We run parts stores beside several assembly plants, and our own automation workshop builds the handling equipment for them. Staff now push dollies of totes to the lines by hand; we want a driverless tugger that tows them along floor tape.

1. Build 40 a year.
2. Tow one dolly with 100 kg of goods at 45 m/min on the level, and on 3 degree slopes, slower if need be.
3. Take our plastic dollies unaltered: 426 mm long and 586 mm wide as towed, on four swivel casters. The front rim is 6 mm thick, from 100 to 137 mm above the floor. Stacking lugs hang to 79 mm, from 45 to 87 mm each side of the middle.
4. Couple to a dolly standing 30 mm aside or 15 degrees askew. Release it standing, with one hand and under 60 N. The hitch must pass a 500 N proof pull.
5. Follow our 50 mm magnetic tape. Markers lie 130 mm left of its middle, and code strips 65 mm left.
6. Take right-angle bends of 700 mm radius and return loops of 1,000 mm.
7. Cross 5 mm floor steps and the ends of 3 degree ramps.
8. Tugger at most 800 mm long, 500 mm wide and 900 mm high; whole train at most 1,900 mm long. Mass at most 85 kg without dolly.
9. Run an 8 hour shift on the level, and recharge within 8 hours.
10. Stop short of people at any speed, to PL d under ISO 3691-4. Push with at most 400 N on touching something low.
11. Hold on a slope without power, yet let staff push a dead train away.
12. Work indoors, dry, at 5 to 40 °C, among dust and carton scraps.
13. We have general machining, fabrication and printing, and suppliers for castings, mouldings, extrusions, springs, rubber, coatings and circuit boards.

## Design

**What the train asks of its wheels**

I budget 65 kg: 55 for the tugger and 10 for the hitch. The pieces together come nearer 74 kg, so I size with that. Dolly and tote add 6.5 kg and the goods 100, or 181 kg in all. On 3 degrees this takes 181 x 9.81 x 0.0523 = 93 N. Rolling at an assumed 3% takes 53 N more, so steady climbing asks 146 N.

**Why the dolly does not hang on the tugger's tail**

The simplest hitch is a hook fixed to the tail. The dolly's far edge would then lie about 591 mm behind the drive axle. With the axle on a 700 mm radius, its outer corner would run at √(993² + 591²) = 1,156 mm radius, 163 mm outside the dolly's own half width. It has only swivel casters, so nothing would hold it in.

I use a drawbar and a small wheeled carriage instead. The carriage hooks the dolly, and two fixed wheels on a tail beam run under the dolly's middle and make it trail. The dolly keeps its weight on its own casters.

The drawbar could pivot at the tail, but a sideways pull there would turn the tugger off its tape. Over the axle it has no such lever. The price is a gap of 71 mm between deck and battery tray, spanned by four posts.

**Bends and the drawbar's swing**

The fixed wheels run 506 + 410 = 916 mm behind the pivot. The tape sensor leads the axle by 285 mm, so in a 1,000 mm loop the axle runs at √(1,000² − 285²) = 959 mm, and the angle tends to asin(916/959) = 73 degrees. Rubber buffers stop the bar at 70. Stepping the trailing curve gives at most 60 degrees after a half circle, 69 after a full one, and under 60 in a 700 mm right angle.

**Drives in half the width**

Each mount's inner face is 86 mm from the middle. A motor with brake is 127 mm long, so it cannot lie in line with the axle. A right-angle worm box turns it forward.

- **Torque:** 0.32 N m x 30 x 0.7 = 6.7 N m, or 179 N from two 150 mm wheels, against 146.
- **Speed:** 95 rpm gives 44.8 m/min.
- **Grip:** I estimate 430 N on the drive wheels. At a grip of 0.5 that is 215 N.
- **Nose lift:** no wheel stands behind the axle, and I estimate that the nose rises at about 305 N of pull. The drivers therefore stop at 9 N m a wheel, or 240 N.
- **Holding:** one 0.3 N m brake gives at least 9 N m at its wheel; the slope asks 93 x 0.075 = 7. The worm is not self-locking, so hand levers on the brakes free a dead train. A switch at each lever keeps the drives off until it is back.

The gearbox carries no wheel load. A C45 axle runs in two 6004 bearings 20 mm apart in a milled 6061 mount. With about 220 N on the wheel, the outer bearing sees 220 x 49/20 = 540 N, which is light beside a 6004's static rating of about 5 kN. A round dowel places each mount under the deck, and a diamond pin sets only its toe, so the hole distances need not match exactly.

**Finding and holding a dolly**

An acetal wedge passes 8 mm under the rim and leads in between the lugs. Its nose is 20 mm wide and the lugs stand 90 apart, so it finds a dolly 35 mm aside. The carriage turns 20 degrees each way. A sprung roller in a notch holds it straight with 11 N m; I estimate that a stop or a slope asks 4. Without the notch the hitch would fold when the load pushes.

The hook pivots at 116 mm and catches the rim between 100 and 115, so pull holds it shut. Its 10 mm C45 pin is long, since the bracket's walls stand wide to back the dolly seat. At 500 N it sees 250 N x 48 mm = 12 N m, or 122 MPa. The pull also runs about 100 mm below the drawbar's tongue, which bends the carriage's upright pin; the proof pull must show that it holds.

A cycle brake lever on an upright post opens the hook by cable. The grip's middle is 828 mm up, about where I take a tall person's fist to hang; a grip that ended at 621 mm would make most people stoop. A pull of 100 N there puts 100 N x 557 mm = 56 N m on the post at its seat, or 95 MPa where 6061-T6 yields at about 240, and at most 1.2 kN on each of the seat's four M6 screws, which hold over 10. The hook spring asks about 44 N in the wire, hence some 15 N at the fingers before cable friction.

**Uneven floors**

The tail beam can drop 4.2 degrees from its stop, and the drawbar floats 5 degrees, so a ramp's top does not lever on the tugger. The guide wheels have 7 mm of sprung travel each way. At a ramp's foot that can run out, and the carriage's casters may then leave the floor briefly.

**Seeing far, touching softly**

From 0.75 m/s at 0.625 m/s² the train needs 450 mm, plus 75 for a 0.1 s reaction: 525. A PL d laser scanner guards 700 mm ahead of the bumper at full speed. A bumper too soft to slow the train itself would need the whole 525 mm as stroke.

The scanner dips 12 degrees to see low things. Even so, anything under 200 mm high within 140 mm of the bumper is missed, and anything under 80 mm is missed along the whole guarded length. So the train creeps its first 300 mm at 9 m/min, where the bumper's 35 mm stroke covers my estimated stop of 25 mm. Two springs push with 18 N, rising to about 65. For a hit at a corner I estimate 210 N. A roller in the guard's slot, 77 mm ahead of the rod bushes, keeps the slide square.

**Energy within the mass limit**

Level running takes 53 N x 0.75 m/s = 40 W at the wheels, about 71 W at the motors. Electronics and lifted brakes add 35 W. Eight hours take about 850 Wh. Two 12.8 V, 60 Ah lithium iron phosphate batteries hold 1,536 Wh and weigh 18 kg. Lead of that capacity would add about 22 kg and break the 85 kg limit. They stand close to the axle, where their weight gives grip.

**Making 40 a year**

No die or mould earns its keep at this volume.

- **Sheet:** nearly all structure is laser cut and folded: 4 mm S235 for deck and carriage, 3 mm for most brackets and the drawbar, 1.5 mm DC01 for the tower's shell. Bends need relief at corners, and holes stay clear of them or are drilled afterwards.
- **Bores:** blocks with bearing or bush seats are milled from 6061, and pins are turned.
- **Others:** the hoop is bent tube. The sensor housing is printed nylon. The floor sensors' bracket is aluminium, which leaves the tape's field alone.

Motors, gearboxes, wheels, casters, scanner, safety controller, drivers and cycle parts are bought.

**Leads**

A 40 A fuse sits on the battery's plus pole, and a red plug parts both poles from everything else. Motor and sensor leads rise through three gripping grommets in the deck. No electric lead crosses a moving joint; the hook's cable stays on the carriage.

**Order of work**

Posts, bumper, casters and sensors go on the deck first, then the drawbar, the drives from below, the tower with its tested electronics plate, and the battery bay. The finished carriage is pinned on last. For service the door lifts off after six screws and four plugs, each drive comes down as a unit, and the drawbar's pin lifts out through a hole in the tray, between the batteries.

**Check against the brief**

1. 40 a year: the processes suit it, with simple jigs but no dies or moulds; the workshop hours per train have still to be counted.
2. 100 kg, 3 degrees, 45 m/min: load and slope met by calculation, with slopes taken at 9 m/min. The level speed is 44.8 m/min, a rounding short of 45.
3. Unaltered dolly: met by size; the wedge passes 8 mm under the rim, and the 65 mm guide wheels pass under the lugs at 79.
4. 30 mm and 15 degrees: met by geometry, at 35 and 20. Whether an empty dolly stays put until the hook latches isn't shown; it may need a stop behind it. Release while standing: met by geometry, with the grip from 775 to 881 mm up; the height is to be tried with staff. Lever force and 500 N pull: to be tested. The hook has 2.8 mm in which to latch and tolerances may take 1.8, which is slim.
5. Tape, markers and codes: sensors placed to suit; reading to be tested.
6. Bends and loops: met by calculation, with 10 degrees to spare after a half-circle loop and 1 after a full circle. Freedom from snaking is to be tested.
7. Steps: lowest screw heads are almost 9 mm up; steps and ramp ends to be tested.
8. Size: met at 686 x 420 x 806 mm, with the hitch's grip 881 mm up, train 1,680 mm over the dolly's trailing casters; the longer bumper of point 10 makes the lengths 786 and 1,780 mm, still within the limits. Mass: 65 to 74 kg estimated, to be weighed.
9. Shift: met by calculation. Charging: 6 hours at 10 A plus topping up, to be tested.
10. PL d: to be worked out for each safety function under ISO 13849-1, then validated. The 400 N limit: to be tested. Missed for things under 80 mm high, and at low speed or close ahead for those under 145 mm, which pass below both the scanner's field and the bumper's tube, 145 mm up. The bumper cannot cover a stop from full speed; that rests on the scanner. So before release the bumper needs 100 mm more stroke against firmer springs, and an apron that just clears the steps and a ramp's foot, which then rises about 14 mm under its nose. Rolling and the brakes take about 20 of the loaded train's 51 J, which leaves 230 N on average over 135 mm. Until tests show that the bumper slides freely when hit that low, and pushes with at most 400 N at full speed, the train must not run among people. Still to be worked out is a slide for that stroke: the hoop's legs would run into the marker sensor's lead and the screws of the tower's feet, and rods, springs and switches must reach further. The model does not yet have these bumper changes or the apron. Nor does it guard people behind while backing on to a dolly; that needs PL d sensing at the rear or a hold-to-run control.
11. Holding: met by calculation. Pushing a dead train: to be tested.
12. Environment: dry indoor use only. The closed tower's heat at 40 °C must be worked out before release; dust and scraps are to be tested in service.
13. Shop and suppliers: met; the made pieces take fabrication, machining and printing, and your suppliers' springs, rubber, coatings and boards.

design.py (build123d, millimetres) builds the pieces and their assembly, and ends with product, the parts list, where each made piece names the folder of its shop programs. Its other words: bodies: what moves as one, the first standing still; joins: how the copies of a body hold; joints: a tree, each at 0 in the pose drawn; stops: copies that meet at the end of a range; couples: gears, screws, belts and cables; followers: pushed along until they touch; rolls: how it runs on the floor; springs: their two ends; cables: drawn only; order: each copy with the way it comes from, and how far; show: about six seconds of the product at work; along: threaded on before the wire is fixed; yearly: how many are made in a year; spec: the ratings, loads, sizes and flows of such a product; drives: what moves each axis; tools: tool points with their payload; unit: two parts of one bought reducer or screw. Part 1 of 5:

FILE: design.py
"""Tape-guided dolly tugger with its drawbar, hitch carriage, dolly and tote. It drives toward -x; its left side is -y."""

import math
from collections import defaultdict

from build123d import *


SIDES = (-1, 1)  # left, right
CLEAR = {3: 3.4, 4: 4.5, 5: 5.5, 6: 6.6, 8: 9, 10: 10.5}  # clearance holes by thread
CLINCH = {4: (5.4, 7.9, 2), 5: (6.4, 8.7, 2)}  # hole, body, height
STANDOFF_HOLE = {3: 4.2, 4: 7.1, 5: 7.1}
E_CLIP = {6: (12, 0.7), 8: (16, 1)}  # DIN 6799 by groove: outside, thickness
PIN_FLOAT = 0.8  # end float on pins, for folded and stacked pieces
GROMMET_HOLE, LEAD_HOLE, OUTLET_L = 28, 12, 5  # each hole passes its leads' plugs, and a split grommet closes it afterwards
GUIDE_LEAD_HOLE = (12, 26)  # for the guide lead's ten-way plug
# The leads that a split grommet grips: diameter, and place in it
MOTOR_LEADS = {"power": (6, 4, 0), "encoder": (4, -3, -5), "brake": (3.5, -3, 5), "lever": (3, -8, 0)}
SENSOR_LEADS = {"guide": (5, 0, 0), "marker": (3.5, 7, -2), "left": (3, -4, -7), "right": (3, -4, 7)}
SUPPLY_LEADS = {"plus": (6, 0, -5), "minus": (6, 0, 5), "charge": (3, 7, 0)}

# Deck. Heights on the deck and in the tower count from the deck's top.
HALF_W = 180
DECK_Z, DECK_T, DECK_SKIRT = 185, 4, 32
DECK_NOSE, DECK_FRONT, SKIRT_FRONT, SKIRT_REAR, DECK_TAIL = -478, -440, -410, 100, 150
NOSE_HALF, FRONT_HALF, TAIL_HALF = 40, 160, 70
ARCH_X, ARCH_TOP, SKIRT_CLIP = (-336, -288), -22, (-311, -15)
SKIRT_NOTCH = (14, 28, 14)  # length at its top and at its foot, height: room for the hoop's bends when it is pushed in
TAIL_HOLES, TAIL_HOLE_D = [(108, s * 70) for s in SIDES], 54
OPTION_HOLES = [(73, s * 121) for s in SIDES]
BLANKED_HOLES, CORNER_HOLES = [(i * 36, j * 58) for i in SIDES for j in SIDES], [(-433, s * 152) for s in SIDES]  # spare threads, closed by black screws
HATCH_X, HATCH_SIZE, HATCH_OPENING = -109, (46, 136), (28, 100)
HATCH_GASKET_T, HATCH_LIFT = 3, 2  # foam as cut, and squeezed down to the standoffs
HATCH_SCREWS = [(HATCH_X, s * 60) for s in SIDES]
SENSOR_X = -285  # the floor sensors hang here, and their leads rise straight through the deck
DECK_GROMMETS = [(-264, -48), (-264, 48), (SENSOR_X, 0)]

# Drives. Lengths along the axle count from the tugger's middle.
WHEEL_D, WHEEL_S, WHEEL_WEB = 150, (125, 165), (154, 162)
WHEEL_PCD, WHEEL_BOLTS, WHEEL_ANGLE, PILOT_D = 90, 6, 38, 40
AXLE_Z = WHEEL_D / 2
HUB_S, HUB_FLANGE_D, HUB_FLANGE_T = 127, 104, 8
END_WASHER_D, END_WASHER_T = 29, 6
BEARING_BORE, BEARING_D, BEARING_W = 20, 42, 12  # 6004
MOUNT_S, MOUNT_HALF, MOUNT_BELOW, MOUNT_SHOULDER, SPIGOT_D = (86, 122), 43, 45, 4, 36  # it ends 2 short of the motor's flange
MOUNT_TOP = DECK_Z - DECK_T - AXLE_Z
MOUNT_MID = sum(MOUNT_S) / 2
MOUNT_BOLT_X, MOUNT_DOWEL_X, MOUNT_TAP_DEPTH, DOWEL_DEPTH = 34, 14, 18, 12
DOWEL_D, DOWEL_L, DOWEL_CHAMFER = 6, 16, 0.6  # ISO 2338
DIAMOND_D, DIAMOND_LAND, DIAMOND_ANGLE = 5.95, 1.5, 50  # the rear pin's head is free fore and aft in the deck
DIAMOND_SHANK_D, DIAMOND_SHANK_L = DOWEL_D + 0.02, 11  # p6 in H7, so that it cannot turn; it ends under the mount's top
BEARING_S = (MOUNT_S[0] + MOUNT_SHOULDER, MOUNT_S[1] - BEARING_W)
RETAINER_D, RETAINER_T, RETAINER_TAP_DEPTH = 66, 3, 10
RETAINER_SCREWS = [(27, 0), (0, 27), (-27, 0), (0, -27)]
GEAR_SCREWS, GEAR_COUNTERBORE = [(i * 33, j * 33) for i in SIDES for j in SIDES], (11, 7)
GEAR_W, GEAR_HALF, GEAR_BELOW, GEAR_CENTRES, GEAR_BORE, GEAR_RATIO = 76, 45, 43, 38, 15, 30
GEAR_Y = MOUNT_S[0] - GEAR_W / 2
MOTOR_SQUARE, MOTOR_L, MOTOR_COVER_L, MOTOR_FLANGE_T, MOTOR_SHAFT_D = 76, 85, 42, 8, 8
MOTOR_SCREWS = [(i * 31, j * 31) for i in SIDES for j in SIDES]
MOTOR_SOCKETS = {"power": (0, 24), "brake": (-14, 12), "encoder": (14, 12)}
BRAKE_LEVER_AT, BRAKE_LEVER_L, BRAKE_LEVER_W, BRAKE_LEVER_SWING = (0, -18), 36, 12, 90
LEVER_SWITCH, LEVER_SWITCH_REACH, LEVER_SWITCH_GAP, LEVER_SWITCH_TRAVEL = (18, 6, 10), 24, 0.5, 1.5  # the lever holds it closed only while the brake is free to act
AXLE_S, COLLAR_D = (12, 164), 25
AXLE_KEYS = [(GEAR_BORE, 5, 3, 50, 40), (BEARING_BORE, 6, 3.5, 145, 25)]  # DIN 6885: shaft, width, depth, middle, length
CIRCLIP_GROOVE, AXLE_TAP_DEPTH = (19, 1.3), 20  # DIN 471

# Front casters and floor sensors
CASTER_AT = (-388, 85)
FRONT_CASTER = dict(height=110, plate=72, pitch=56, race=56, trail=36, wheel=75, tread=28)
STOOL_T, STOOL_R, STOOL_W, STOOL_WEB_X, STOOL_REAR = 6, 8, 76, -338, -284
STOOL_SCREWS = [(x, s * 24) for x in (-320, -296) for s in SIDES]
THIN_T, ALLOY_R = 3, 4  # brackets, guard, straps, drawbar; the bend radius of those in aluminium
SENSOR_WEB_X, SENSOR_SHELF_Z, SENSOR_SHELF_REAR = -308, 44 - DECK_Z, -268
SENSOR_SHELF_Y, SENSOR_NECK, SENSOR_TOP_FRONT = (-148, 97), 40, -338
SENSOR_SCREWS = [(-326, s * 25) for s in SIDES]
MARKER_Y, MARKER_D = -130, 18
TUB_SIZE, TUB_WALL, TUB_SCREW_Y, TUB_BOSS_Z = (32, 190, 24), 2, 88, 9
GUIDE_BOARD, GUIDE_BOARD_SCREW_Y, BOARD_T = (24, 160), 75, 1.6
HALL_Y = [k * 12.5 for k in range(-3, 4)] + [-65]  # seven steer, one reads floor codes

# Bumper
HOOP_D, HOOP_WALL, HOOP_Z, HOOP_HALF = 20, 1.5, 155 - DECK_Z, 194
HOOP_END_X, HOOP_LEG, HOOP_R, HOOP_TURN = -356, 47, 90, 78
HOOP_FLANK = 40  # a straight between the bends for the clamp
HOOP_SIN, HOOP_COS = math.sin(math.radians(HOOP_TURN)), math.cos(math.radians(HOOP_TURN))
HOOP_BOW_R = (HOOP_HALF - HOOP_R * (1 - HOOP_COS) - HOOP_FLANK * HOOP_SIN) / HOOP_COS
HOOP_BOW_X = HOOP_END_X - HOOP_LEG - HOOP_FLANK * HOOP_COS + (HOOP_BOW_R - HOOP_R) * HOOP_SIN  # centre of the bow
GUARD_SCREWS = [(HOOP_BOW_X - math.sqrt(HOOP_BOW_R**2 - 70**2), s * 70) for s in SIDES]
HOOP_TIE_AT, HOOP_TIE_W = HOOP_FLANK - 8, 4  # along the flank, from the corner bend
GUARD_TOP, GUARD_TIP, GUARD_STEM, GUARD_FLANGE_X = -5, 138, 58, -422
GUARD_BOSS_D, GUARD_BOSS_TAP_DEPTH = 10, 7
HANGER_X, SLIDER_D, SLIDER_FLAT, SLIDER_T = -442, 40, 10, 4  # the guard rides on a disc under the deck's nose
HANGER_SPACER_D, HANGER_ROLLER_D, HANGER_ROLLER_BORE, HANGER_ROLLER_FLOAT = 8, 14, 8.2, 0.3  # a roller in the guard's slot keeps the bumper square when a corner is hit
HANGER_GAP = THIN_T - GUARD_TOP - DECK_T
HOOP_GUIDE_X, HOOP_GUIDE_Y, HOOP_GUIDE_Z, HOOP_GUIDE_BORE = (-398, -376), (158, 210), (-46, 6), 23
HOOP_GUIDE_MOUTH = 22  # the eye is open toward the deck, where the hoop's bend comes in
HOOP_GUIDE_SCREWS = [(-393, 165), (-381, 165)]
BUMPER_STROKE, BUMPER_WEB_X, BUMPER_Z, BUMPER_ROD_Y, BUMPER_SWITCH_Y = 35, -366, -27, 38, 16
BUMPER_SWITCH_BODY = (-40, 18)  # behind and ahead of the bracket's face
BUMPER_BRACKET_REAR, BUMPER_SCREWS = -340, [(-350, s * 50) for s in SIDES]
BUMPER_GAP = BUMPER_WEB_X - GUARD_FLANGE_X
HANGER_SLOT = (BUMPER_STROKE + HANGER_ROLLER_D + 2, HANGER_ROLLER_D + 0.5)
ROD_BUSH_BORE, ROD_BUSH_D, ROD_BUSH_FLANGE = 8, 10, (15, 1)  # ISO 3547, in H7; the flange seats the spring
BUMPER_SEAT = BUMPER_GAP - ROD_BUSH_FLANGE[1]
BUMPER_SPRING = dict(wire=1.1, outer=14, active_coils=10, free_length=68, fitted_length=BUMPER_SEAT)

# Tower
PANEL_T, RAIL_T = 1.5, 6
TOWER_FRONT, TOWER_SEAM, TOWER_REAR, TOWER_H, DOOR_GAP = -375, -355, -187, 505, 1
RIM_Y, REAR_RIM_X = 128, -209
FOOT_X, FOOT_BOLTS, FOOT_TOP, FOOT_WAIST = (-347, -194), [(-336, 29), (-208, 29)], 47, 37
FOOT_SCREW, FOOT_PIN_SCREW, FOOT_SLIT = (-272, -18), (-205, -20), 4
PULL_AT, PULL_FACE, PULL_HOLE = (-274, 387), (86, 30), (80, 24)
BOND_SCREW = (-219, 361)  # on the left side
DOOR_SCREW_X, SHELL_SCREW_X, SEAM_SCREW_Z = -364, -346, (100, 280, 474)
TOP_X, TOP_HALF = (-364, -196), 146
TOP_GASKET_T, TOP_LIFT = 4, 2.5  # foam as cut, and squeezed down to the standoffs
TOP_SCREWS = [(x, s * 137) for x in (-342, -222) for s in SIDES]
TOP_Z = TOWER_H + TOP_LIFT + PANEL_T
DOME_AT, DOME_D, DOME_H = (-284, -54), 92, 38
DOME_SCREWS, STUD_L = [(30, 0), (-15, 26), (-15, -26)], 10  # M4 studs
ANTENNA_AT, RELEASE_AT, START_AT, DISPLAY_AT = (-330, -114), (-259, 46), (-222, -106), (-222, 20)
RELEASE_GUARD, RELEASE_TRAVEL = (33, 8, 31), 2
STOP_AT, STOP_D, STOP_H, STOP_TRAVEL = (-318, 26), 40, 22, 4  # beyond the dome; a palm of 90 lands on it and on nothing else
DISPLAY_SIZE, DISPLAY_SCREW_Y = (18, 196, 6), 88
ANTENNA_HOLE, STOP_HOLE, START_HOLE = 6.5, 22.3, 16.2
HANDLE_Z, HANDLE_HALF, SOUNDER_Z, SOUNDER_SCREW_Y = 488, 100, 191, 38
# The scanner hangs head down between two cheeks, which aim it. Its own sizes count from their pivot.
# Its plane starts 260 above the floor, and is 230 high at the hoop, 200 at 140 ahead of it and 80 at 700.
SCANNER_PIVOT, SCANNER_DIP, SCANNER_AIM, SCANNER_LOCK_R = (-386, 105), 12, 15, 18
SCANNER_BODY_X, SCANNER_W, SCANNER_H = (-31, 39), 80, 32  # its rear half stands inside the door
SCANNER_HEAD_X, SCANNER_HEAD_D, SCANNER_HEAD_H, SCANNER_TAP_DEPTH = 2, 66, 28, 9
SCANNER_SOCKETS, SCANNER_SCREWS = {"safety": (-24, 0), "fields": (0, 0), "signal": (24, 0)}, [(0, 0), (-SCANNER_LOCK_R, 0)]
CHEEK_T, CHEEK_H, CHEEK_FOOT, CHEEK_SCREWS = 2, 30, 22, [(14, s * 8) for s in SIDES]
SCANNER_SHELF_Z, SCANNER_SHELF_FRONT = 53, -418  # it shields the head from below
SCANNER_SHELF_SCREWS = [(s * 24, SCANNER_SHELF_Z - 20) for s in SIDES]
LEAD_IN_Z, COAX_AT = 365, (0, 489)
LID_TIES = [(s * 162, 489) for s in SIDES]  # the bay's lid braces the tower's top

# Electronics plate: u runs to the left, v up, w toward the door
PLATE_T, PLATE_X, PLATE_V, PLATE_HALF, PLATE_EDGE = 2, -203, (60, 450), 142, 166
PLATE_STUDS = [(s * 157, v) for s in SIDES for v in (90, 420)]
UNITS = {  # size, places, sockets
    "Motor driver": ((76, 96, 38), [(90, 135), (-90, 135)], {"motor": (0, -36), "encoder": (-22, -36), "safety": (22, -36), "plus": (-22, 36), "minus": (0, 36), "bus": (22, 36)}),
    "Contactor": ((44, 50, 56), [(0, 108)], {"in": (-12, 14), "out": (12, 14), "coil": (-12, -14), "mirror": (12, -14)}),
    "Precharge relay": ((44, 32, 30), [(0, 182)], {"in": (-12, -8), "out": (12, -8), "coil": (0, 8)}),
    "Fuse holder": ((24, 56, 30), [(-105, 255)], {"in": (0, 18), "out": (0, -18)}),
    "Terminal block": ((96, 44, 26), [(-15, 255)], {"plus": (-36, 11), "minus": (-12, 11), "board": (12, 11), "relay": (36, 11), "feed": (-36, -11), "right": (-12, -11), "left": (12, -11)}),
    "Safety relay": ((90, 104, 70), [(88, 272)], {"supply": (-33, 40), "release": (-11, 40), "stop": (11, 40), "start": (33, 40), "board": (-33, 20), "charge": (-11, 20), "fields": (11, 20), "scanner": (33, 20),
                                                  "precharge": (-33, 0), "coil": (-11, 0), "mirror": (11, 0), "right lever": (-33, -20), "right bumper": (-11, -20), "left bumper": (11, -20), "left lever": (33, -20),
                                                  "right driver": (-33, -40), "left driver": (33, -40)}),
    "Radio": ((60, 56, 22), [(85, 392)], {"antenna": (18, 16), "call": (-18, 16), "board": (0, -16)}),
}
UNIT_EAR, SOCKET = 7, (12, 10, 6)
BOARD_AT, BOARD_SIZE, BOARD_W = (-78, 372), (110, 130), 8
BOARD_HOLES = [(i * 50, j * 60) for i in SIDES for j in SIDES]
BOARD_PLUGS = {"supply": (-32, -56), "guide": (0, -56), "marker": (32, -56), "left brake": (-47, -40), "right brake": (-47, -24), "dome": (-47, -8), "sounder": (-47, 8), "safety": (-47, 28),
               "left bus": (47, -36), "right bus": (47, -16), "scanner": (47, 30), "radio": (28, 56), "display": (-8, 56)}

# Battery bay. Heights count from the tray's underside.
TRAY_Z, TRAY_T, TRAY_X, TRAY_H = 256, 2, (-179, 165), 51
TRAY_HALF = HALF_W - TRAY_T
POSTS, POST_D, POST_TAP_DEPTH = [(x, s * 158) for x in (-158, 0) for s in SIDES], 20, 16
POST_CROSS_HOLE = 5  # for a tommy bar
TRAY_SLOT_X, TRAY_SLOT_Z, TIE_X = (82, 103), 39, 134
BAY_X, BAY_HALF, BAY_TOP, BAY_ARCH, BAY_OVAL, BAY_OVAL_Z = -26, (97, 67), 403, (66, 219), (26, 44), 281
LID_SCREW_X, LID_SCREW_Y = 45, 163
LID_X, LID_H, CALL_ANTENNA_AT, LID_CLIP_X = (-182.5, 68), 29, (50, 0), -26
LID_WALL_HOLES = [(-156, 12), (41, 12)]
MAT_T, PIN_ACCESS_D = 6, 34  # the drawbar's pin comes out through tray and mat
BATTERY, BATTERY_X, BATTERY_Y, TERMINAL_X = (257, 132, 200), -44.5, 99, 45
POLES, POLE_D, POLE_H = [(s * TERMINAL_X, 0) for s in SIDES], 18, 10
POLE_CLAMP, POLE_SEAT, POLE_OUTLET_X, POLE_CLAMP_H, POLE_FUSE_H = (40, 22), 4, 13, 12, 22
BATTERY_PAD, BATTERY_PAD_T, PAD_GAP, STRAP_PAD_Y = (40, 50), 8, 5.5, 62  # foam as cut, and the gap that squeezes it
BATTERY_TOP = TRAY_T + MAT_T + BATTERY[2]
STRAP_X, STRAP_W, STRAP_DIP, STRAP_POST_D, STRAP_TAP_DEPTH = (-140, 57), 58, 22, 16, 14
PLUG_AT, PLUG_SIZE, PLUG_SCREW_Y, PLUG_OVERLAP = (-21, -62), (48, 37, 16), 9.5, 15
STRAP_Z = BATTERY_TOP + PAD_GAP
STRAP_POST_L = STRAP_Z + THIN_T - STRAP_DIP - TRAY_T
BOX_X, BOX_HALF, BOX_H, BOX_STEP, BOX_EAR = (88, 163), 156, 156, (144, 112), 26
BOX_SCREWS = [(s * 100, z) for z in (30, 90) for s in SIDES]
BOX_SIDE_SCREW = (97, 101.5)
TIE_D, TIE_HOOK_R, TIE_LEAN, TIE_SLANT, TIE_BEND_R, TIE_TOP, TIE_THREAD = 5, 6, 12, 70, 10, 168, 22
TIE_Y = TRAY_HALF - TRAY_T - TIE_D / 2
TIE_TOP_X = TIE_X - TIE_HOOK_R * math.cos(math.radians(TIE_LEAN)) - TIE_SLANT * math.sin(math.radians(TIE_LEAN)) - TIE_BEND_R * (1 - math.cos(math.radians(TIE_LEAN)))

# Drawbar. Heights count from the floor.
BAR_ANGLE, BAR_L, BAR_W, BAR_TOP = -31, 506, 50, 224
BAR_SWING, BAR_FLOAT = 70, 5  # to each side
PIVOT_BASE, PIVOT_BASE_T, PIVOT_SCREWS = (104, 96), 8, [(i * 40, j * 26) for i in SIDES for j in SIDES]
PIN_D, BUSH_D, BUSH_FLANGE, BUSH_L, BLOCK_H = 16, 20, (24, 2), 10, 24
JOURNAL_D = PIN_D - 0.08  # h8 before plating; it runs free in bushes that pressing has closed
SWIVEL_Z = DECK_Z + PIVOT_BASE_T + BUSH_FLANGE[1]
SWIVEL_W, SWIVEL_REAR, FLOAT_X, FLOAT_Z, FLOAT_D = 39, 62, 40, 207, 10
BAR_X = (19, BAR_L - 18)
BAR_DEPTH = [(BAR_X[0], 29), (62, 29), (120, 17), (200, 17), (380, 28), (BAR_X[1], 28)]
TONGUE_W, TONGUE_L, TONGUE_TAP_DEPTH, TONGUE_SCREWS = 36, 182, 14, [(x, s * 10) for x in (-168, -70) for s in SIDES]
TONGUE_Z = BAR_TOP - THIN_T - BLOCK_H
BUFFER_D, BUFFER_H, BUFFER_STUD, BUFFER_REACH = 20, 30, 18, 62

# Detent. A sprung lever under the tongue presses a roller into a notch in the keeper plate, which holds the carriage straight with 11 N m; a stop or a slope asks 4.
# Pushed out of the notch to meet a dolly that stands askew, the carriage turns freely, and it drops back in as the train pulls straight. x counts from the carriage's pin.
DETENT_R, DETENT_SKEW, DETENT_ARM, DETENT_TAIL, DETENT_T = 80, 13, 30, 26, 6
CAM_R, NOTCH_HALF_ANGLE, ROLLER_D, ROLLER_W, ROLLER_STUD = 78, 35, 13, 9, (5, 13)
DETENT_POST_D, DETENT_PIN_D, DETENT_DROP, DETENT_TAP_DEPTH, DETENT_ANCHOR = 12, 10, 12, 16, (-156, 10)
DETENT_Z, DETENT_EYE = TONGUE_Z - DETENT_DROP - DETENT_T, 4
DETENT_PIVOT = Vector(-DETENT_R, DETENT_ARM).rotate(Axis.Z, DETENT_SKEW)
DETENT_LIFT = math.degrees(math.acos((DETENT_ARM**2 + DETENT_PIVOT.length**2 - (CAM_R + ROLLER_D / 2) ** 2) / (2 * DETENT_ARM * DETENT_PIVOT.length)) - math.atan(DETENT_R / DETENT_ARM))
DETENT_PULL = DETENT_PIVOT + Vector(0, DETENT_TAIL).rotate(Axis.Z, DETENT_SKEW - DETENT_LIFT) - Vector(DETENT_ANCHOR)  # from the anchor to the lever's eye
DETENT_SPRING = dict(wire=2, outer=15, active_coils=14, free_length=52, fitted_length=round(DETENT_PULL.length + (DETENT_PIN_D - DETENT_EYE) / 2, 1))

# Hitch carriage. x counts from its pin, heights from the floor.
CAR_ANGLE = -12
CAR_SWING = 20  # to each side
CAR_T, CAR_HALF, CAR_FRONT, CAR_TOP, CAR_SKIRT = 4, 142, -62, 241, 35
BEAM_REAR, ARM_REAR, ARM_INNER, TAB_REAR, TAB_HALF, WINDOW_HALF = -16, 62, 90, 24, 32, 66
BASE_Z, BASE_SKIRT, BASE_REAR, WALL_TOP, UPRIGHT_Y, UPRIGHT_TOP = 60, 22, 118, 116, (94, 134), 230
WALL_X = CAR_FRONT + CAR_T
UPRIGHT_T, UPRIGHT_FOOT, UPRIGHT_MID = 8, 65, sum(UPRIGHT_Y) / 2
GUSSET_Y, GUSSET_LEG, GUSSET_HOLE = 83, 40, 28
UPRIGHT_HOLES = [(-10, 218), (10, 218), (0, 94), (0, 72), (0, WALL_TOP + GUSSET_HOLE)]  # to the top, to the shelf, to the wall, to the shelf's gusset
SHELF_SCREWS = [(s * y, BASE_Z + GUSSET_HOLE) for y in (GUSSET_Y, 32) for s in SIDES]
SHELF_FRONT, SHELF_NOTCH, SHELF_EAR_Y, FENDER_X, FENDER_SCREW_Y = -179, -110, 72, -168, (88, 126)
CAR_CASTER_AT, CAR_CASTER_HEADING, CASTER_BLOCK_T = (-114, 112), 25, 20
CAR_CASTER = dict(height=WALL_TOP - CAR_T - CASTER_BLOCK_T, plate=60, pitch=44, race=48, trail=24, wheel=75, tread=24)
CASTER_BLOCK_HALF, CASTER_BLOCK_NOTCH = CAR_CASTER["plate"] / 2, 12  # the notch in its rear side takes the tip of the gusset's screw
KEEPER_Z, KEEPER_REACH, KEEPER_SPACER_D = TONGUE_Z - BUSH_FLANGE[1] - CAR_T, 55, 14
DOUBLER_T = 8  # a beam under the top, which takes the twist from pin and post to the uprights
DOUBLER_Z = CAR_TOP - CAR_T - DOUBLER_T
KEEPER_GAP = DOUBLER_Z - KEEPER_Z - CAR_T
HANDLE_POST_X, HANDLE_POST_D, HANDLE_POST_WALL, HANDLE_POST_L = -46, 22.2, 2, 636  # 7/8 inch, a cycle handlebar's seat
POST_BLOCK_REAR, POST_BLOCK_HALF, POST_BLOCK_H, POST_BLOCK_TAP_DEPTH = -8, 16, 30, 12
POST_BLOCK_SCREWS = [(x, s * 10) for x in (-29, -16) for s in SIDES]
POST_BORE, POST_SCREW_END = 22.4, -20
SHEATH_D, SHEATH_TIE_AT, SHEATH_TIE_Z = 5, (4, 19), (290, 535)
GRIP_Z, GRIP_L, GRIP_D, LEVER_PIVOT, LEVER_SWING = 775, 106, 31, (38, 766), 20  # high enough to reach without stooping
CABLE_STOP_X, CABLE_STOP_D, CABLE_STOP_H, CABLE_STOP_TAP_DEPTH, CABLE_Z = 60, 16, 24, 10, 74
SHEATH_Z, DOLLY_FACE, DOLLY_OUT = CABLE_Z + 2, 209, 150
PAD_T, PAD_Y, PAD_Z, PAD_SIZE, PAD_SCREWS = 8, 122, 120, (46, 32), [(s * 12, 0) for s in SIDES]  # far apart, so that a snagged corner levers little on the hook
SEAT_T, SEAT_SCREW_Y = 8, 74
SEAT_X, SEAT_PAD_SCREWS = DOLLY_FACE - PAD_T - SEAT_T, [(s * PAD_Y + y, PAD_Z) for s in SIDES for y, _ in PAD_SCREWS]
HOOK_PIVOT, HOOK_W, HOOK_SWING, HOOK_PIN_D, HOOK_SPACER_L = (120, 116), 44, 12, 10, 35
HOOK_BORE = HOOK_PIN_D + 0.1  # reamed, for a pin of plated bright bar
HOOK_GAP = 4  # behind the rim; the hook's tip takes 1.2 of it on its way up, and pads, seat, bracket and rim may take 1.8
HOOK_TOP, HOOK_THROAT, HOOK_BELLY = 115, 90, 78
TOE_X, TOE_TOP, HEEL_X, WIRE_D, WIRE_HOLE, WIRE_SLOT = (92, 108), 84, 133, 1.6, 2.5, (3, CABLE_Z + 2.5)  # the slot's width and top
NIPPLE_D, NIPPLE_Z, NIPPLE_BORE, NIPPLE_FLOOR, NIPPLE_ACCESS_D = 8, (-6, 8), 8.5, -6.5, 6  # it rolls loosely in its seat, where the wire keeps it
NIPPLE_AT = (round(HOOK_PIVOT[0] + (HOOK_PIVOT[1] - CABLE_Z) * math.tan(math.radians(HOOK_SWING / 2)), 1), CABLE_Z)  # under the pivot at half stroke, so that the wire stays straight
BRACKET_X, BRACKET_SCREWS = (92, 186), [(x, s * 45) for x in (104, 172) for s in SIDES]
BRACKET_HALF, BRACKET_FLOOR = HOOK_W / 2 + HOOK_SPACER_L + 0.5 + THIN_T, BASE_Z + THIN_T
HOOK_SPRING_X, HOOK_SPRING_Z, HOOK_TAP_DEPTH = 150, 100, 12
HOOK_SPRING = dict(wire=1.6, outer=16, active_coils=8, free_length=53, fitted_length=HOOK_SPRING_Z - BRACKET_FLOOR)

# Tail beam. It is hinged under the carriage's nose and lies against a stop under its base; on a crest it drops, 18 at the dolly's rim, and puts no leverage on the tugger.
# Its springs put 52 N of the carriage's own weight on the guide wheels, which run under the dolly's middle. The dolly stands on its own casters, loaded or empty.
GUIDE_WHEEL, GUIDE_TYRE_T = (65, 24), 8
ARM_Z, ARM_PIN_D = GUIDE_WHEEL[0] / 2, 10
BEAM_PIVOT_X, BEAM_X, BEAM_HALF, BEAM_TOP = -34, (-10, 400), 36, 51
BEAM_FORK_L, BEAM_FORK_SCREWS = 28, [(BEAM_PIVOT_X, s * 20) for s in SIDES]
BEAM_SPACER, BEAM_SLOT = (10, 17), (16, 10.6)  # the spacer guides the beam sideways, and a washer under it ends its fall
BEAM_STOP = (20, BASE_Z - CAR_T - BEAM_TOP)
ARM_PIVOT_X, ARM_AXLE_X, ARM_HEEL, ARM_SWING, ARM_WEB_Z, ARM_TOP = 340, 410, 29, 5.8, 12, 44  # 7 up and down at the axle
BEAM_EDGE_Z = (18, 21)  # where the arm's heel, and where its web meets the beam
ARM_HALF = BEAM_HALF + 2.5 + THIN_T
ARM_SPRINGS = [(385, s * 14) for s in SIDES]
ARM_SPRING = dict(wire=1.4, outer=16, active_coils=7, free_length=54, fitted_length=BEAM_TOP - ARM_WEB_Z - 2 * THIN_T)
GUIDE_WHEEL_Y = ARM_HALF + 2 + GUIDE_WHEEL[1] / 2
GUIDE_X, GUIDE_HALF, GUIDE_NOSE_HALF, GUIDE_NOTCH = (204, 276, 356), 44, 10, (260, 25)  # it finds a dolly that is 35 aside
GUIDE_TOP, GUIDE_SCREWS, GUIDE_TAP_DEPTH = 92, [(272, -18), (272, 18), (318, 0)], 20  # 8 under the dolly's rim

# Dolly and tote
DOLLY_HALF, DOLLY_Z, DOLLY_RIM, FENCE_TOP, FENCE_T, DOLLY_LUGS = (213, 293), (100, 137), 6, 245, 25, (45, 87)
DOLLY_CASTER = dict(height=112, plate=0, pitch=0, race=50, trail=26, wheel=75, tread=25)
DOLLY_CASTERS = [(-168, -232, -24), (168, -232, -34), (-168, 232, -10), (168, 232, 12)]  # x, y, heading
TOTE_HALF, TOTE_Z, TOTE_H, TOTE_BAND, TOTE_LID_T = (183, 265), 135, 326, 56, 8


def stop_place(reach, radius, swing):
    """Where a round stop stands that the drawbar's side meets, at that reach from its pin, after that swing."""
    off, turn = BAR_W / 2 + radius, math.radians(swing)
    return round(reach * math.cos(turn) - off * math.sin(turn), 1), round(reach * math.sin(turn) + off * math.cos(turn), 1)


def both(points):
    """The points and their mirror images across the middle."""
    return [(x, s * y) for s in SIDES for x, y in points]


def square(pitch, x=0, y=0):
    return [(x + i * pitch / 2, y + j * pitch / 2) for i in SIDES for j in SIDES]


def shifted(points, u, v):
    return [(p[0] + u, p[1] + v) for p in points]


def tilt(rise, reach):
    return round(math.degrees(math.atan(rise / reach)), 1)


HOOK_FACE = DOLLY_FACE + DOLLY_RIM + HOOK_GAP
BEAM_RANGE = [0, tilt(BEAM_SPACER[1] - THIN_T, HOOK_SPRING_X + 7 - BEAM_PIVOT_X)]
DETENT_POSTS = [(DETENT_PIVOT.X, DETENT_PIVOT.Y), DETENT_ANCHOR]
DETENT_LOOPS = [Vector(*DETENT_ANCHOR, DETENT_Z + DETENT_T / 2) + DETENT_PULL.normalized() * (reach - DETENT_PIN_D / 2) for reach in (0, DETENT_SPRING["fitted_length"])]
SHELF_GUSSET_SCREWS = both([(WALL_X - GUSSET_HOLE, UPRIGHT_MID)])
CHEEK_NUTS = [(s * (SCANNER_W / 2 + y), SCANNER_PIVOT[1] + z) for s in SIDES for y, z in CHEEK_SCREWS]
BUFFERS = both([stop_place(BUFFER_REACH, BUFFER_D / 2, BAR_SWING)])
KEEPER_SCREWS = [(-x, y) for x, y in both([stop_place(KEEPER_REACH, KEEPER_SPACER_D / 2, CAR_SWING)])]
TOP_GUSSET_X = WALL_X + CAR_T + UPRIGHT_T
TOP_GUSSET_SCREWS = both([(TOP_GUSSET_X + GUSSET_HOLE, UPRIGHT_MID)])
UPRIGHT_THREADS = UPRIGHT_HOLES + [(0, DOUBLER_Z - GUSSET_HOLE)]
DECK_THREADS = SENSOR_SCREWS + OPTION_HOLES + both(HOOP_GUIDE_SCREWS) + [(HANGER_X, 0)]
MOUNT_BOLTS = both([(s * MOUNT_BOLT_X, MOUNT_MID) for s in SIDES])
MOUNT_DOWELS = both([(s * MOUNT_DOWEL_X, MOUNT_MID) for s in SIDES])
WHEEL_HOLES = [(WHEEL_PCD / 2 * math.cos(k * math.tau / WHEEL_BOLTS), WHEEL_PCD / 2 * math.sin(k * math.tau / WHEEL_BOLTS)) for k in range(WHEEL_BOLTS)]
UPRIGHT_SCREWS = [[(s * UPRIGHT_MID + y, z) for s in SIDES for y, z in rows] for rows in (UPRIGHT_HOLES[:2], UPRIGHT_HOLES[2:3], UPRIGHT_HOLES[3:4], UPRIGHT_HOLES[4:])]
PLUG_SCREWS = shifted(both([(0, PLUG_SCREW_Y)]), *PLUG_AT)
PANEL_STUDS = shifted(DOME_SCREWS, *DOME_AT) + shifted(both([(0, DISPLAY_SCREW_Y)]), *DISPLAY_AT)
LID_SCREWS = both([(BAY_X + s * LID_SCREW_X, LID_SCREW_Y) for s in SIDES])
UNIT_SCREWS = [(u, v + s * (size[1] / 2 + UNIT_EAR)) for size, places, _ in UNITS.values() for u, v in places for s in SIDES]

# ---------------------------------------------------------------- Features
# Each works along an axis, from one coordinate to another. Its sketch lies in (x, y) for z, (x, z) for y and (y, z) for x.

CUT = Mode.SUBTRACT
AXES = {"x": (1, 0, 0), "y": (0, 1, 0), "z": (0, 0, 1)}


def workplane(axis, at):
    return {"x": Plane.YZ.offset(at), "y": Plane.XZ.offset(-at), "z": Plane.XY.offset(at)}[axis]


def on(axis, level, points):
    """Sketch points as points in space."""
    return [{"x": (level, u, v), "y": (u, level, v), "z": (u, v, level)}[axis] for u, v in points]


def outline(points):
    """A sketch through the corners (u, v) or (u, v, radius)."""
    corners = [Vector(p[0], p[1]) for p in points]
    runs = []
    for k, (point, here) in enumerate(zip(points, corners)):
        radius = point[2] if len(point) > 2 else 0
        back, on = (corners[k - 1] - here).normalized(), (corners[(k + 1) % len(corners)] - here).normalized()
        half = math.radians(back.get_angle(on)) / 2
        if radius:
            reach = radius / math.tan(half)
            runs.append((here + back * reach, here + (back + on).normalized() * (radius / math.sin(half) - radius), here + on * reach))
        else:
            runs.append((here,))
    with BuildSketch() as sketch:
        with BuildLine():
            for run, following in zip(runs, runs[1:] + runs[:1]):
                if len(run) == 3:
                    ThreePointArc(*run)
                if (run[-1] - following[0]).length > 1e-6:
                    Line(run[-1], following[0])
        make_face()
    return sketch.sketch


def rect(u0, u1, v0, v1, r=0):
    return [(u0, v0, r), (u1, v0, r), (u1, v1, r), (u0, v1, r)]


def centred(size, r=0, at=(0, 0)):
    return rect(at[0] - size[0] / 2, at[0] + size[0] / 2, at[1] - size[1] / 2, at[1] + size[1] / 2, r)


def mirrored_v(half):
    """A whole outline from its half at positive v."""
    return half + [(p[0], -p[1], *p[2:]) for p in reversed(half) if p[1]]


def mirrored_u(half):
    return half + [(-p[0], *p[1:]) for p in reversed(half) if p[0]]


def hexagon(flats):
    return [(flats / math.sqrt(3) * math.cos(k * math.pi / 3), flats / math.sqrt(3) * math.sin(k * math.pi / 3)) for k in range(6)]


def pad(axis, start, end, points, mode=Mode.ADD):
    extrude(workplane(axis, min(start, end)) * outline(points), amount=abs(end - start), dir=AXES[axis], mode=mode)


def pocket(axis, start, end, points):
    pad(axis, start, end, points, CUT)


def bosses(axis, start, end, d, points=((0, 0),), mode=Mode.ADD):
    with BuildSketch() as sketch:
        with Locations(*[tuple(p) for p in points]):
            Circle(d / 2)
    extrude(workplane(axis, min(start, end)) * sketch.sketch, amount=abs(end - start), dir=AXES[axis], mode=mode)


def holes(axis, start, end, d, points=((0, 0),)):
    bosses(axis, start, end, d, points, CUT)


def cones(d, level, facing, points, axis="z"):
    """Right-angled cones, sunk in a face that looks along the axis (1) or against it (-1)."""
    with Locations(*[Plane(at, z_dir=Vector(AXES[axis]) * facing).location for at in on(axis, level, points)]):
        Cone(0, d / 2, d / 2, align=(Align.CENTER, Align.CENTER, Align.MAX), mode=CUT)


def countersinks(level, thread, points, facing=1):
    cones(2.24 * thread, level, facing, points)  # ISO 10642


def lead_in(d, level, facing=1, at=(0, 0), axis="z"):
    cones(d + 1, level, facing, [at], axis)


def fold(axis, start, end, corner, legs, t, r=None):
    """A square bend with an inner radius of r, or of one thickness. Its outer faces meet in corner, and its legs run toward the signs in legs."""
    b = (r or t) + t
    with BuildSketch() as sketch:
        with Locations((corner[0] + legs[0] * b, corner[1] + legs[1] * b)):
            Circle(b)
            Circle(b - t, mode=CUT)
        with Locations((corner[0] + legs[0] * b / 2, corner[1] + legs[1] * b / 2)):
            Rectangle(b, b, mode=Mode.INTERSECT)
    extrude(workplane(axis, min(start, end)) * sketch.sketch, amount=abs(end - start), dir=AXES[axis])


def pan(x0, x1, half, height, t, open_end=False):
    """A folded pan on z = 0 with relieved corners; open_end leaves the wall at x1 off."""
    b, relief = 2 * t, 3 * t
    far = [(x1, half - b)] if open_end else [(x1 - relief, half - b), (x1 - relief, half - relief), (x1 - b, half - relief)]
    pad("z", 0, t, mirrored_v([(x0 + b, half - relief), (x0 + relief, half - relief), (x0 + relief, half - b), *far]))
    far = [(x1, b)] if open_end else [(x1 - relief, b), (x1 - relief, relief), (x1, relief)]
    for s in SIDES:
        fold("x", x0 + relief, x1 - relief * (not open_end), (s * half, 0), (-s, 1), t)
        pad("y", s * half, s * (half - t), [(x0, height), (x0, relief), (x0 + relief, relief), (x0 + relief, b), *far, (x1, height)])
    for x, s in ((x0, 1), (x1, -1))[: 2 - open_end]:
        fold("y", relief - half, half - relief, (x, 0), (s, 1), t)
        pad("x", x, x + s * t, mirrored_u([(half - relief, b), (half - relief, relief), (half - t - 0.4, relief), (half - t - 0.4, height)]))


def turned(profile, bore=0, mode=Mode.ADD):
    """A revolve about z of the outside (diameter, z) or (diameter, z, radius)."""
    points = [(p[0] / 2, *p[1:]) for p in profile]
    ends = [(bore / 2, p[1]) for p in (profile[-1], profile[0]) if p[0] != bore]
    revolve(Plane.XZ * outline(points + ends), Axis.Z, mode=mode)


def chamfered(d, z0, z1, c=0.5):
    return [(d - 2 * c, z0), (d, z0 + c), (d, z1 - c), (d - 2 * c, z1)]


def grooves(d, spans):
    for root, z0, z1 in spans:
        turned([(d + 2, z0), (d + 2, z1)], root, CUT)


def clip_pin(d, grip, play):
    """Outside and grooves of a pin that two E-clips keep in a stack of that width."""
    width, half = E_CLIP[d - 2][1] + 0.05, (grip + PIN_FLOAT) / 2
    return chamfered(d - play, -half - width - 2.5, half + width + 2.5), [(d - 2, -half - width, -half), (d - 2, half, half + width)]


# Outlines of the milled pieces
MOUNT_OUTLINE = rect(-MOUNT_HALF, MOUNT_HALF, -MOUNT_BELOW, MOUNT_TOP, 4)
SWIVEL_OUTLINE = mirrored_v([(-SWIVEL_W / 2, SWIVEL_W / 2, 14), (SWIVEL_REAR, SWIVEL_W / 2, 2)])
TONGUE_OUTLINE = mirrored_v([(-TONGUE_L, TONGUE_W / 2, 3), (TONGUE_W / 2, TONGUE_W / 2, 14)])
POST_BLOCK_OUTLINE = rect(CAR_FRONT, POST_BLOCK_REAR, -POST_BLOCK_HALF, POST_BLOCK_HALF, 2)
CASTER_BLOCK_OUTLINE = mirrored_v([*[(s * CASTER_BLOCK_HALF, CASTER_BLOCK_HALF, 4) for s in SIDES], (CASTER_BLOCK_HALF, CASTER_BLOCK_NOTCH, 2), (CASTER_BLOCK_HALF - CASTER_BLOCK_NOTCH, 0, 7)])
SIDE_GUIDE_OUTLINE = mirrored_v([(*GUIDE_NOTCH, 7), (GUIDE_X[0], GUIDE_NOTCH[1], 1), (GUIDE_X[0], GUIDE_HALF, 1), (GUIDE_X[1], GUIDE_HALF, 20), (GUIDE_X[2], GUIDE_NOSE_HALF, 6)])
HOOK_OUTLINE = [(TOE_X[0], BRACKET_FLOOR, 2), (TOE_X[1], BRACKET_FLOOR, 2), (HEEL_X, BRACKET_FLOOR + 3, 7), (HEEL_X, HOOK_SPRING_Z, 6.5), (HOOK_SPRING_X + 16, HOOK_SPRING_Z, 8), (HOOK_SPRING_X + 32, HOOK_BELLY, 6), (HOOK_FACE + 9, HOOK_BELLY, 10),
                (HOOK_FACE + 39, HOOK_THROAT + 2, 2), (HOOK_FACE + 4, HOOK_TOP, 2), (HOOK_FACE, HOOK_TOP, 1), (HOOK_FACE + 2, HOOK_THROAT, 6.5), (HOOK_SPRING_X + 38, HOOK_THROAT, 8), (HOOK_SPRING_X + 22, HOOK_SPRING_Z + 14, 12),
                (HOOK_PIVOT[0] + 8, HOOK_PIVOT[1] + 12, 20), (TOE_X[1], HOOK_PIVOT[1] + 12, 11), (TOE_X[1], TOE_TOP, 6.5), (TOE_X[0], TOE_TOP, 2)]
HOOP_GUIDE_OUTLINE = [(HOOP_GUIDE_Y[0], 0, 1), (HALF_W, 0, 3.5), (HALF_W, HOOP_GUIDE_Z[0], 2), (HOOP_GUIDE_Y[1], HOOP_GUIDE_Z[0], 8), (HOOP_GUIDE_Y[1], HOOP_GUIDE_Z[1], 8), (HOOP_GUIDE_Y[0], HOOP_GUIDE_Z[1], 2)]

# Outsides of the turned pieces, as (diameter, z)
AXLE_PROFILE = [(GEAR_BORE - 1.03, AXLE_S[0]), (GEAR_BORE - 0.03, AXLE_S[0] + 0.5), (GEAR_BORE - 0.03, MOUNT_S[0] + 0.3), (BEARING_BORE - 1, MOUNT_S[0] + 0.3), (BEARING_BORE + 0.01, MOUNT_S[0] + 0.8),
                (BEARING_BORE + 0.01, MOUNT_S[1]), (COLLAR_D, MOUNT_S[1]), (COLLAR_D, HUB_S), (BEARING_BORE - 0.03, HUB_S), (BEARING_BORE - 0.03, AXLE_S[1] - 0.5), (BEARING_BORE - 1.03, AXLE_S[1])]
AXLE_GROOVES = [(CIRCLIP_GROOVE[0], BEARING_S[0] - CIRCLIP_GROOVE[1], BEARING_S[0])]

HUB_PROFILE = [(PILOT_D - 1, HUB_S), (PILOT_D, HUB_S + 0.5), (PILOT_D, WHEEL_WEB[0] - HUB_FLANGE_T), *chamfered(HUB_FLANGE_D, WHEEL_WEB[0] - HUB_FLANGE_T, WHEEL_WEB[0]),
               (PILOT_D - 0.05, WHEEL_WEB[0]), (PILOT_D - 0.05, WHEEL_S[1] - 1), (PILOT_D - 2.05, WHEEL_S[1])]
SPACER_W, INNER_SPACER_BORE = BEARING_S[1] - BEARING_S[0] - BEARING_W, BEARING_BORE + 0.3
SPACER_PROFILE, INNER_SPACER_PROFILE = chamfered(BEARING_D - 0.1, 0, SPACER_W), chamfered(COLLAR_D, 0, SPACER_W)
GUARD_BOSS_PROFILE = chamfered(GUARD_BOSS_D, 0, GUARD_TOP - THIN_T - HOOP_Z + HOOP_D / 2)
HANGER_ROLLER_PROFILE = chamfered(HANGER_ROLLER_D, 0, HANGER_GAP - HANGER_ROLLER_FLOAT)
END_WASHER_PROFILE = chamfered(END_WASHER_D, 0, END_WASHER_T)
POST_PROFILE = chamfered(POST_D, 0, TRAY_Z - DECK_Z)
STRAP_POST_PROFILE = chamfered(STRAP_POST_D, 0, STRAP_POST_L)
KEEPER_SPACER_PROFILE = chamfered(KEEPER_SPACER_D, 0, KEEPER_GAP)
CABLE_STOP_PROFILE = chamfered(CABLE_STOP_D, 0, CABLE_STOP_H)
ROD_CLIP, BUMPER_ROD_TAP_DEPTH, CARRIAGE_PIN_TAP_DEPTH = BUMPER_GAP + THIN_T, 12, 12
BUMPER_ROD_PROFILE = [(10, 0), (11, 0.5), (11, BUMPER_SEAT - BUMPER_STROKE), (7.9, BUMPER_SEAT - BUMPER_STROKE), (7.9, ROD_CLIP + 3), (6.9, ROD_CLIP + 3.5)]
BUMPER_ROD_GROOVES = [(6, ROD_CLIP, ROD_CLIP + 0.75)]
BUSHED_H = BLOCK_H + 2 * BUSH_FLANGE[1] + PIN_FLOAT
PIVOT_PIN_PROFILE = [(8, -22), (10, -21), (10, 0), (JOURNAL_D - 1, 0), (JOURNAL_D, 0.5), (JOURNAL_D, PIVOT_BASE_T + BUSHED_H), (26, PIVOT_BASE_T + BUSHED_H), (26, PIVOT_BASE_T + BUSHED_H + 5.5), (25, PIVOT_BASE_T + BUSHED_H + 6)]
PIVOT_PIN_GROOVES, PIVOT_PIN_FLATS = [(7.8, -3.5, 0)], 22
CARRIAGE_PIN_PROFILE = [(JOURNAL_D - 1, 0), (JOURNAL_D, 0.5), (JOURNAL_D, BUSHED_H), (21, BUSHED_H), (21, KEEPER_GAP - 0.5), (20, KEEPER_GAP)]
DETENT_POST_L = DETENT_DROP + DETENT_T + 0.3
DETENT_POST_PROFILE = [(DETENT_POST_D - 1, 0), (DETENT_POST_D, 0.5), (DETENT_POST_D, DETENT_DROP), (DETENT_PIN_D - 0.06, DETENT_DROP), (DETENT_PIN_D - 0.06, DETENT_POST_L - 0.3), (DETENT_PIN_D - 0.66, DETENT_POST_L)]
PINS = {  # diameter, grip, play; those without play are bright bar h9
    "Float pin": (FLOAT_D, BAR_W, 0.08), "Hook pin": (HOOK_PIN_D, 2 * BRACKET_HALF, 0),
    "Arm pin": (ARM_PIN_D, 2 * ARM_HALF, 0), "Guide axle": (ARM_PIN_D, 2 * GUIDE_WHEEL_Y + GUIDE_WHEEL[1] + 4.2, 0)}


# ---------------------------------------------------------------- Chassis


def make_deck():
    t, flat, (roof, foot, notch) = DECK_T, HALF_W - 2 * DECK_T, SKIRT_NOTCH
    with BuildPart() as deck:
        pad("z", -t, 0, mirrored_v([(DECK_NOSE, NOSE_HALF, 8), (DECK_FRONT, NOSE_HALF, 4), (DECK_FRONT, FRONT_HALF, 6), (SKIRT_FRONT, flat), (SKIRT_REAR, flat), (DECK_TAIL, TAIL_HALF, 20)]))
        for s in SIDES:
            fold("x", SKIRT_FRONT, SKIRT_REAR, (s * HALF_W, 0), (-s, -1), t)
            pad("y", s * HALF_W, s * (HALF_W - t), [(SKIRT_FRONT, -2 * t), (SKIRT_FRONT, notch - DECK_SKIRT, 3), (SKIRT_FRONT + roof, notch - DECK_SKIRT, 3), (SKIRT_FRONT + foot, -DECK_SKIRT, 3), (ARCH_X[0], -DECK_SKIRT),
                                                    (sum(ARCH_X) / 2, ARCH_TOP + 2, 30), (ARCH_X[1], -DECK_SKIRT), (SKIRT_REAR, -DECK_SKIRT, 3), (SKIRT_REAR, -2 * t)])
        holes("z", -t, 0, TAIL_HOLE_D, TAIL_HOLES)
        holes("z", -t, 0, GROMMET_HOLE, DECK_GROMMETS)
        pocket("z", -t, 0, centred(HATCH_OPENING, 6, (HATCH_X, 0)))
        holes("z", -t, 0, CLEAR[10])
        holes("z", -t, 0, CLEAR[8], MOUNT_BOLTS + POSTS)
        holes("z", -t, 0, STANDOFF_HOLE[4], HATCH_SCREWS)
        holes("z", -t, 0, CLEAR[6], both(shifted(STOOL_SCREWS, 0, CASTER_AT[1])) + PIVOT_SCREWS + BUFFERS)
        holes("z", -t, 0, 6, MOUNT_DOWELS + BLANKED_HOLES + CORNER_HOLES)
        holes("z", -t, 0, CLEAR[5], BUMPER_SCREWS)
        holes("z", -t, 0, 4, DECK_THREADS)
        holes("y", -HALF_W, HALF_W, CLEAR[6], [FOOT_SCREW])
        holes("y", -HALF_W, HALF_W, CLEAR[5], [FOOT_PIN_SCREW])
    return deck.part


def make_hatch():
    with BuildPart() as hatch:
        pad("z", 0, CAR_T, centred(HATCH_SIZE, 3))
        holes("z", 0, CAR_T, CLEAR[4], shifted(HATCH_SCREWS, -HATCH_X, 0))
    return hatch.part


def make_hatch_gasket():
    with BuildPart() as gasket:
        pad("z", 0, HATCH_GASKET_T, centred(HATCH_SIZE, 3))
        pocket("z", 0, HATCH_GASKET_T, centred(HATCH_OPENING, 6))
        holes("z", 0, HATCH_GASKET_T, STANDOFF_HOLE[4] + 0.4, shifted(HATCH_SCREWS, -HATCH_X, 0))
    return gasket.part


def make_caster_stool():
    t, b, half, foot = STOOL_T, STOOL_T + STOOL_R, STOOL_W / 2, FRONT_CASTER["height"] - DECK_Z
    with BuildPart() as stool:
        pad("z", foot, foot + t, mirrored_v([(CASTER_AT[0] - half, half, 5), (STOOL_WEB_X - b, half)]))
        fold("y", -half, half, (STOOL_WEB_X, foot), (-1, 1), t, STOOL_R)
        pad("x", STOOL_WEB_X - t, STOOL_WEB_X, rect(-half, half, foot + b, -DECK_T - b))
        fold("y", -half, half, (STOOL_WEB_X - t, -DECK_T), (1, -1), t, STOOL_R)
        pad("z", -DECK_T - t, -DECK_T, mirrored_v([(STOOL_WEB_X - t + b, half), (STOOL_REAR, half, 5)]))
        holes("z", foot, foot + t, 6, square(FRONT_CASTER["pitch"], CASTER_AT[0]))
        holes("z", -DECK_T - t, -DECK_T, 6, STOOL_SCREWS)
    return stool.part


def make_sensor_bracket():
    """Aluminium, so that it leaves the tape's field alone."""
    t, b, (left, right), low = THIN_T, THIN_T + ALLOY_R, SENSOR_SHELF_Y, SENSOR_SHELF_Z
    with BuildPart() as bracket:
        pad("z", -DECK_T - t, -DECK_T, mirrored_v([(SENSOR_TOP_FRONT, SENSOR_NECK, 4), (SENSOR_WEB_X + t - b, SENSOR_NECK)]))
        fold("y", -SENSOR_NECK, SENSOR_NECK, (SENSOR_WEB_X + t, -DECK_T), (-1, -1), t, ALLOY_R)
        pad("x", SENSOR_WEB_X, SENSOR_WEB_X + t, [(-SENSOR_NECK, -DECK_T - b), (-SENSOR_NECK, -24, 6), (left, -50, 10), (left, low + b), (right, low + b), (right, -50, 10), (SENSOR_NECK, -24, 6), (SENSOR_NECK, -DECK_T - b)])
        fold("y", left, right, (SENSOR_WEB_X, low), (1, 1), t, ALLOY_R)
        pad("z", low, low + t, [(SENSOR_WEB_X + b, left), (SENSOR_SHELF_REAR, left, 4), (SENSOR_SHELF_REAR, right, 4), (SENSOR_WEB_X + b, right)])
        holes("z", -DECK_T - t, -DECK_T, CLEAR[4], SENSOR_SCREWS)
        holes("x", SENSOR_WEB_X, SENSOR_WEB_X + t, LEAD_HOLE, [(s * BUMPER_SWITCH_Y, BUMPER_Z) for s in SIDES])
        holes("z", low, low + t, MARKER_D + 0.5, [(SENSOR_X, MARKER_Y)])
        pocket("z", low, low + t, centred(GUIDE_LEAD_HOLE, GUIDE_LEAD_HOLE[0] / 2, (SENSOR_X, 0)))
        holes("z", low, low + t, CLEAR[3], both([(SENSOR_X, TUB_SCREW_Y)]))
    return bracket.part


def make_sensor_housing():
    width, length, height = TUB_SIZE
    with BuildPart() as tub:
        pad("z", 0, height, centred(TUB_SIZE, 4))
        pocket("z", TUB_WALL, height, centred((width - 2 * TUB_WALL, length - 2 * TUB_WALL), 2))
        for s in SIDES:
            pad("z", TUB_WALL, height, rect(-4, 4, s * (TUB_SCREW_Y - 4), s * (length / 2 - 1)))
        bosses("z", TUB_WALL, TUB_BOSS_Z, 7, both([(0, GUIDE_BOARD_SCREW_Y)]))
        bosses("z", TUB_WALL, TUB_BOSS_Z, 5, both([(-8, 8), (8, 8)]))  # back the plug
        holes("z", height - 10, height, 2.2, both([(0, TUB_SCREW_Y)]))
        holes("z", 0, TUB_BOSS_Z, 2.2, both([(0, GUIDE_BOARD_SCREW_Y)]))
    return tub.part


def make_guide_board():
    with BuildPart() as board:
        pad("z", 0, BOARD_T, centred(GUIDE_BOARD))
        holes("z", 0, BOARD_T, 3.2, both([(0, GUIDE_BOARD_SCREW_Y)]))
    return board.part


# ---------------------------------------------------------------- Drive: z runs outward along the axle


def make_motor_mount():
    inner, outer = MOUNT_S
    with BuildPart() as mount:
        pad("z", inner, outer, MOUNT_OUTLINE)
        holes("z", inner, outer, SPIGOT_D)
        holes("z", BEARING_S[0], outer, BEARING_D)  # H7 for two 6004 bearings
        lead_in(BEARING_D, outer)
        lead_in(SPIGOT_D, inner, -1)
        holes("z", inner, outer, CLEAR[6], GEAR_SCREWS)
        holes("z", outer - GEAR_COUNTERBORE[1], outer, GEAR_COUNTERBORE[0], GEAR_SCREWS)
        holes("z", outer - RETAINER_TAP_DEPTH, outer, 4, RETAINER_SCREWS)
        holes("y", MOUNT_TOP - MOUNT_TAP_DEPTH, MOUNT_TOP, 8, [(s * MOUNT_BOLT_X, MOUNT_MID) for s in SIDES])
        holes("y", MOUNT_TOP - DOWEL_DEPTH, MOUNT_TOP, 6, [(s * MOUNT_DOWEL_X, MOUNT_MID) for s in SIDES])
    return mount.part


def make_bearing_spacer():
    with BuildPart() as spacer:
        turned(SPACER_PROFILE, SPIGOT_D)
    return spacer.part


def make_inner_spacer():
    """Backs the inner rings while the axle is pressed through them."""
    with BuildPart() as spacer:
        turned(INNER_SPACER_PROFILE, INNER_SPACER_BORE)
    return spacer.part


def make_bearing_retainer():
    with BuildPart() as retainer:
        bosses("z", 0, RETAINER_T, RETAINER_D)
        holes("z", 0, RETAINER_T, SPIGOT_D)
        holes("z", 0, RETAINER_T, CLEAR[4], RETAINER_SCREWS)
    return retainer.part


def make_axle():
    with BuildPart() as axle:
        turned(AXLE_PROFILE)
        grooves(BEARING_BORE, AXLE_GROOVES)
        for d, width, depth, middle, length in AXLE_KEYS:
            pocket("x", d / 2 - depth, d, centred((width, length), width / 2, (0, middle)))
        holes("z", AXLE_S[1] - AXLE_TAP_DEPTH, AXLE_S[1], 6)
    return axle.part


def make_wheel_hub():
    d, width, depth = AXLE_KEYS[1][:3]
    with BuildPart() as hub:
        turned(HUB_PROFILE, BEARING_BORE)
        lead_in(BEARING_BORE, HUB_S, -1)
        pocket("z", HUB_S, WHEEL_S[1], rect(0, d / 2 - depth + width + 0.3, -width / 2, width / 2))
        holes("z", WHEEL_WEB[0] - HUB_FLANGE_T, WHEEL_WEB[0], 6, WHEEL_HOLES)
    return hub.part


def make_end_washer():
    with BuildPart() as washer:
        turned(END_WASHER_PROFILE, CLEAR[6])
        countersinks(END_WASHER_T, 6, [(0, 0)])
    return washer.part


# ---------------------------------------------------------------- Bumper


def make_bumper_hoop():
    with BuildPart() as hoop:
        with BuildLine() as path:
            run = Line((HOOP_END_X, -HOOP_HALF), (HOOP_END_X - HOOP_LEG, -HOOP_HALF))
            for radius, turn, straight in ((HOOP_R, HOOP_TURN, HOOP_FLANK), (HOOP_BOW_R, 180 - 2 * HOOP_TURN, HOOP_FLANK), (HOOP_R, HOOP_TURN, HOOP_LEG)):
                run = JernArc(run @ 1, run % 1, radius, -turn)
                run = Line(run @ 1, run @ 1 + (run % 1) * straight)
        with BuildSketch(Plane.YZ.offset(HOOP_END_X)):
            with Locations((-HOOP_HALF, 0)):
                Circle(HOOP_D / 2)
                Circle(HOOP_D / 2 - HOOP_WALL, mode=CUT)
        sweep(path=path.line)
        holes("z", -HOOP_D, HOOP_D, GUARD_BOSS_D + 0.2, GUARD_SCREWS)
    return hoop.part


def make_guard_boss():
    length = GUARD_BOSS_PROFILE[-1][1]
    with BuildPart() as boss:
        turned(GUARD_BOSS_PROFILE)
        holes("z", length - GUARD_BOSS_TAP_DEPTH, length, 5)
    return boss.part
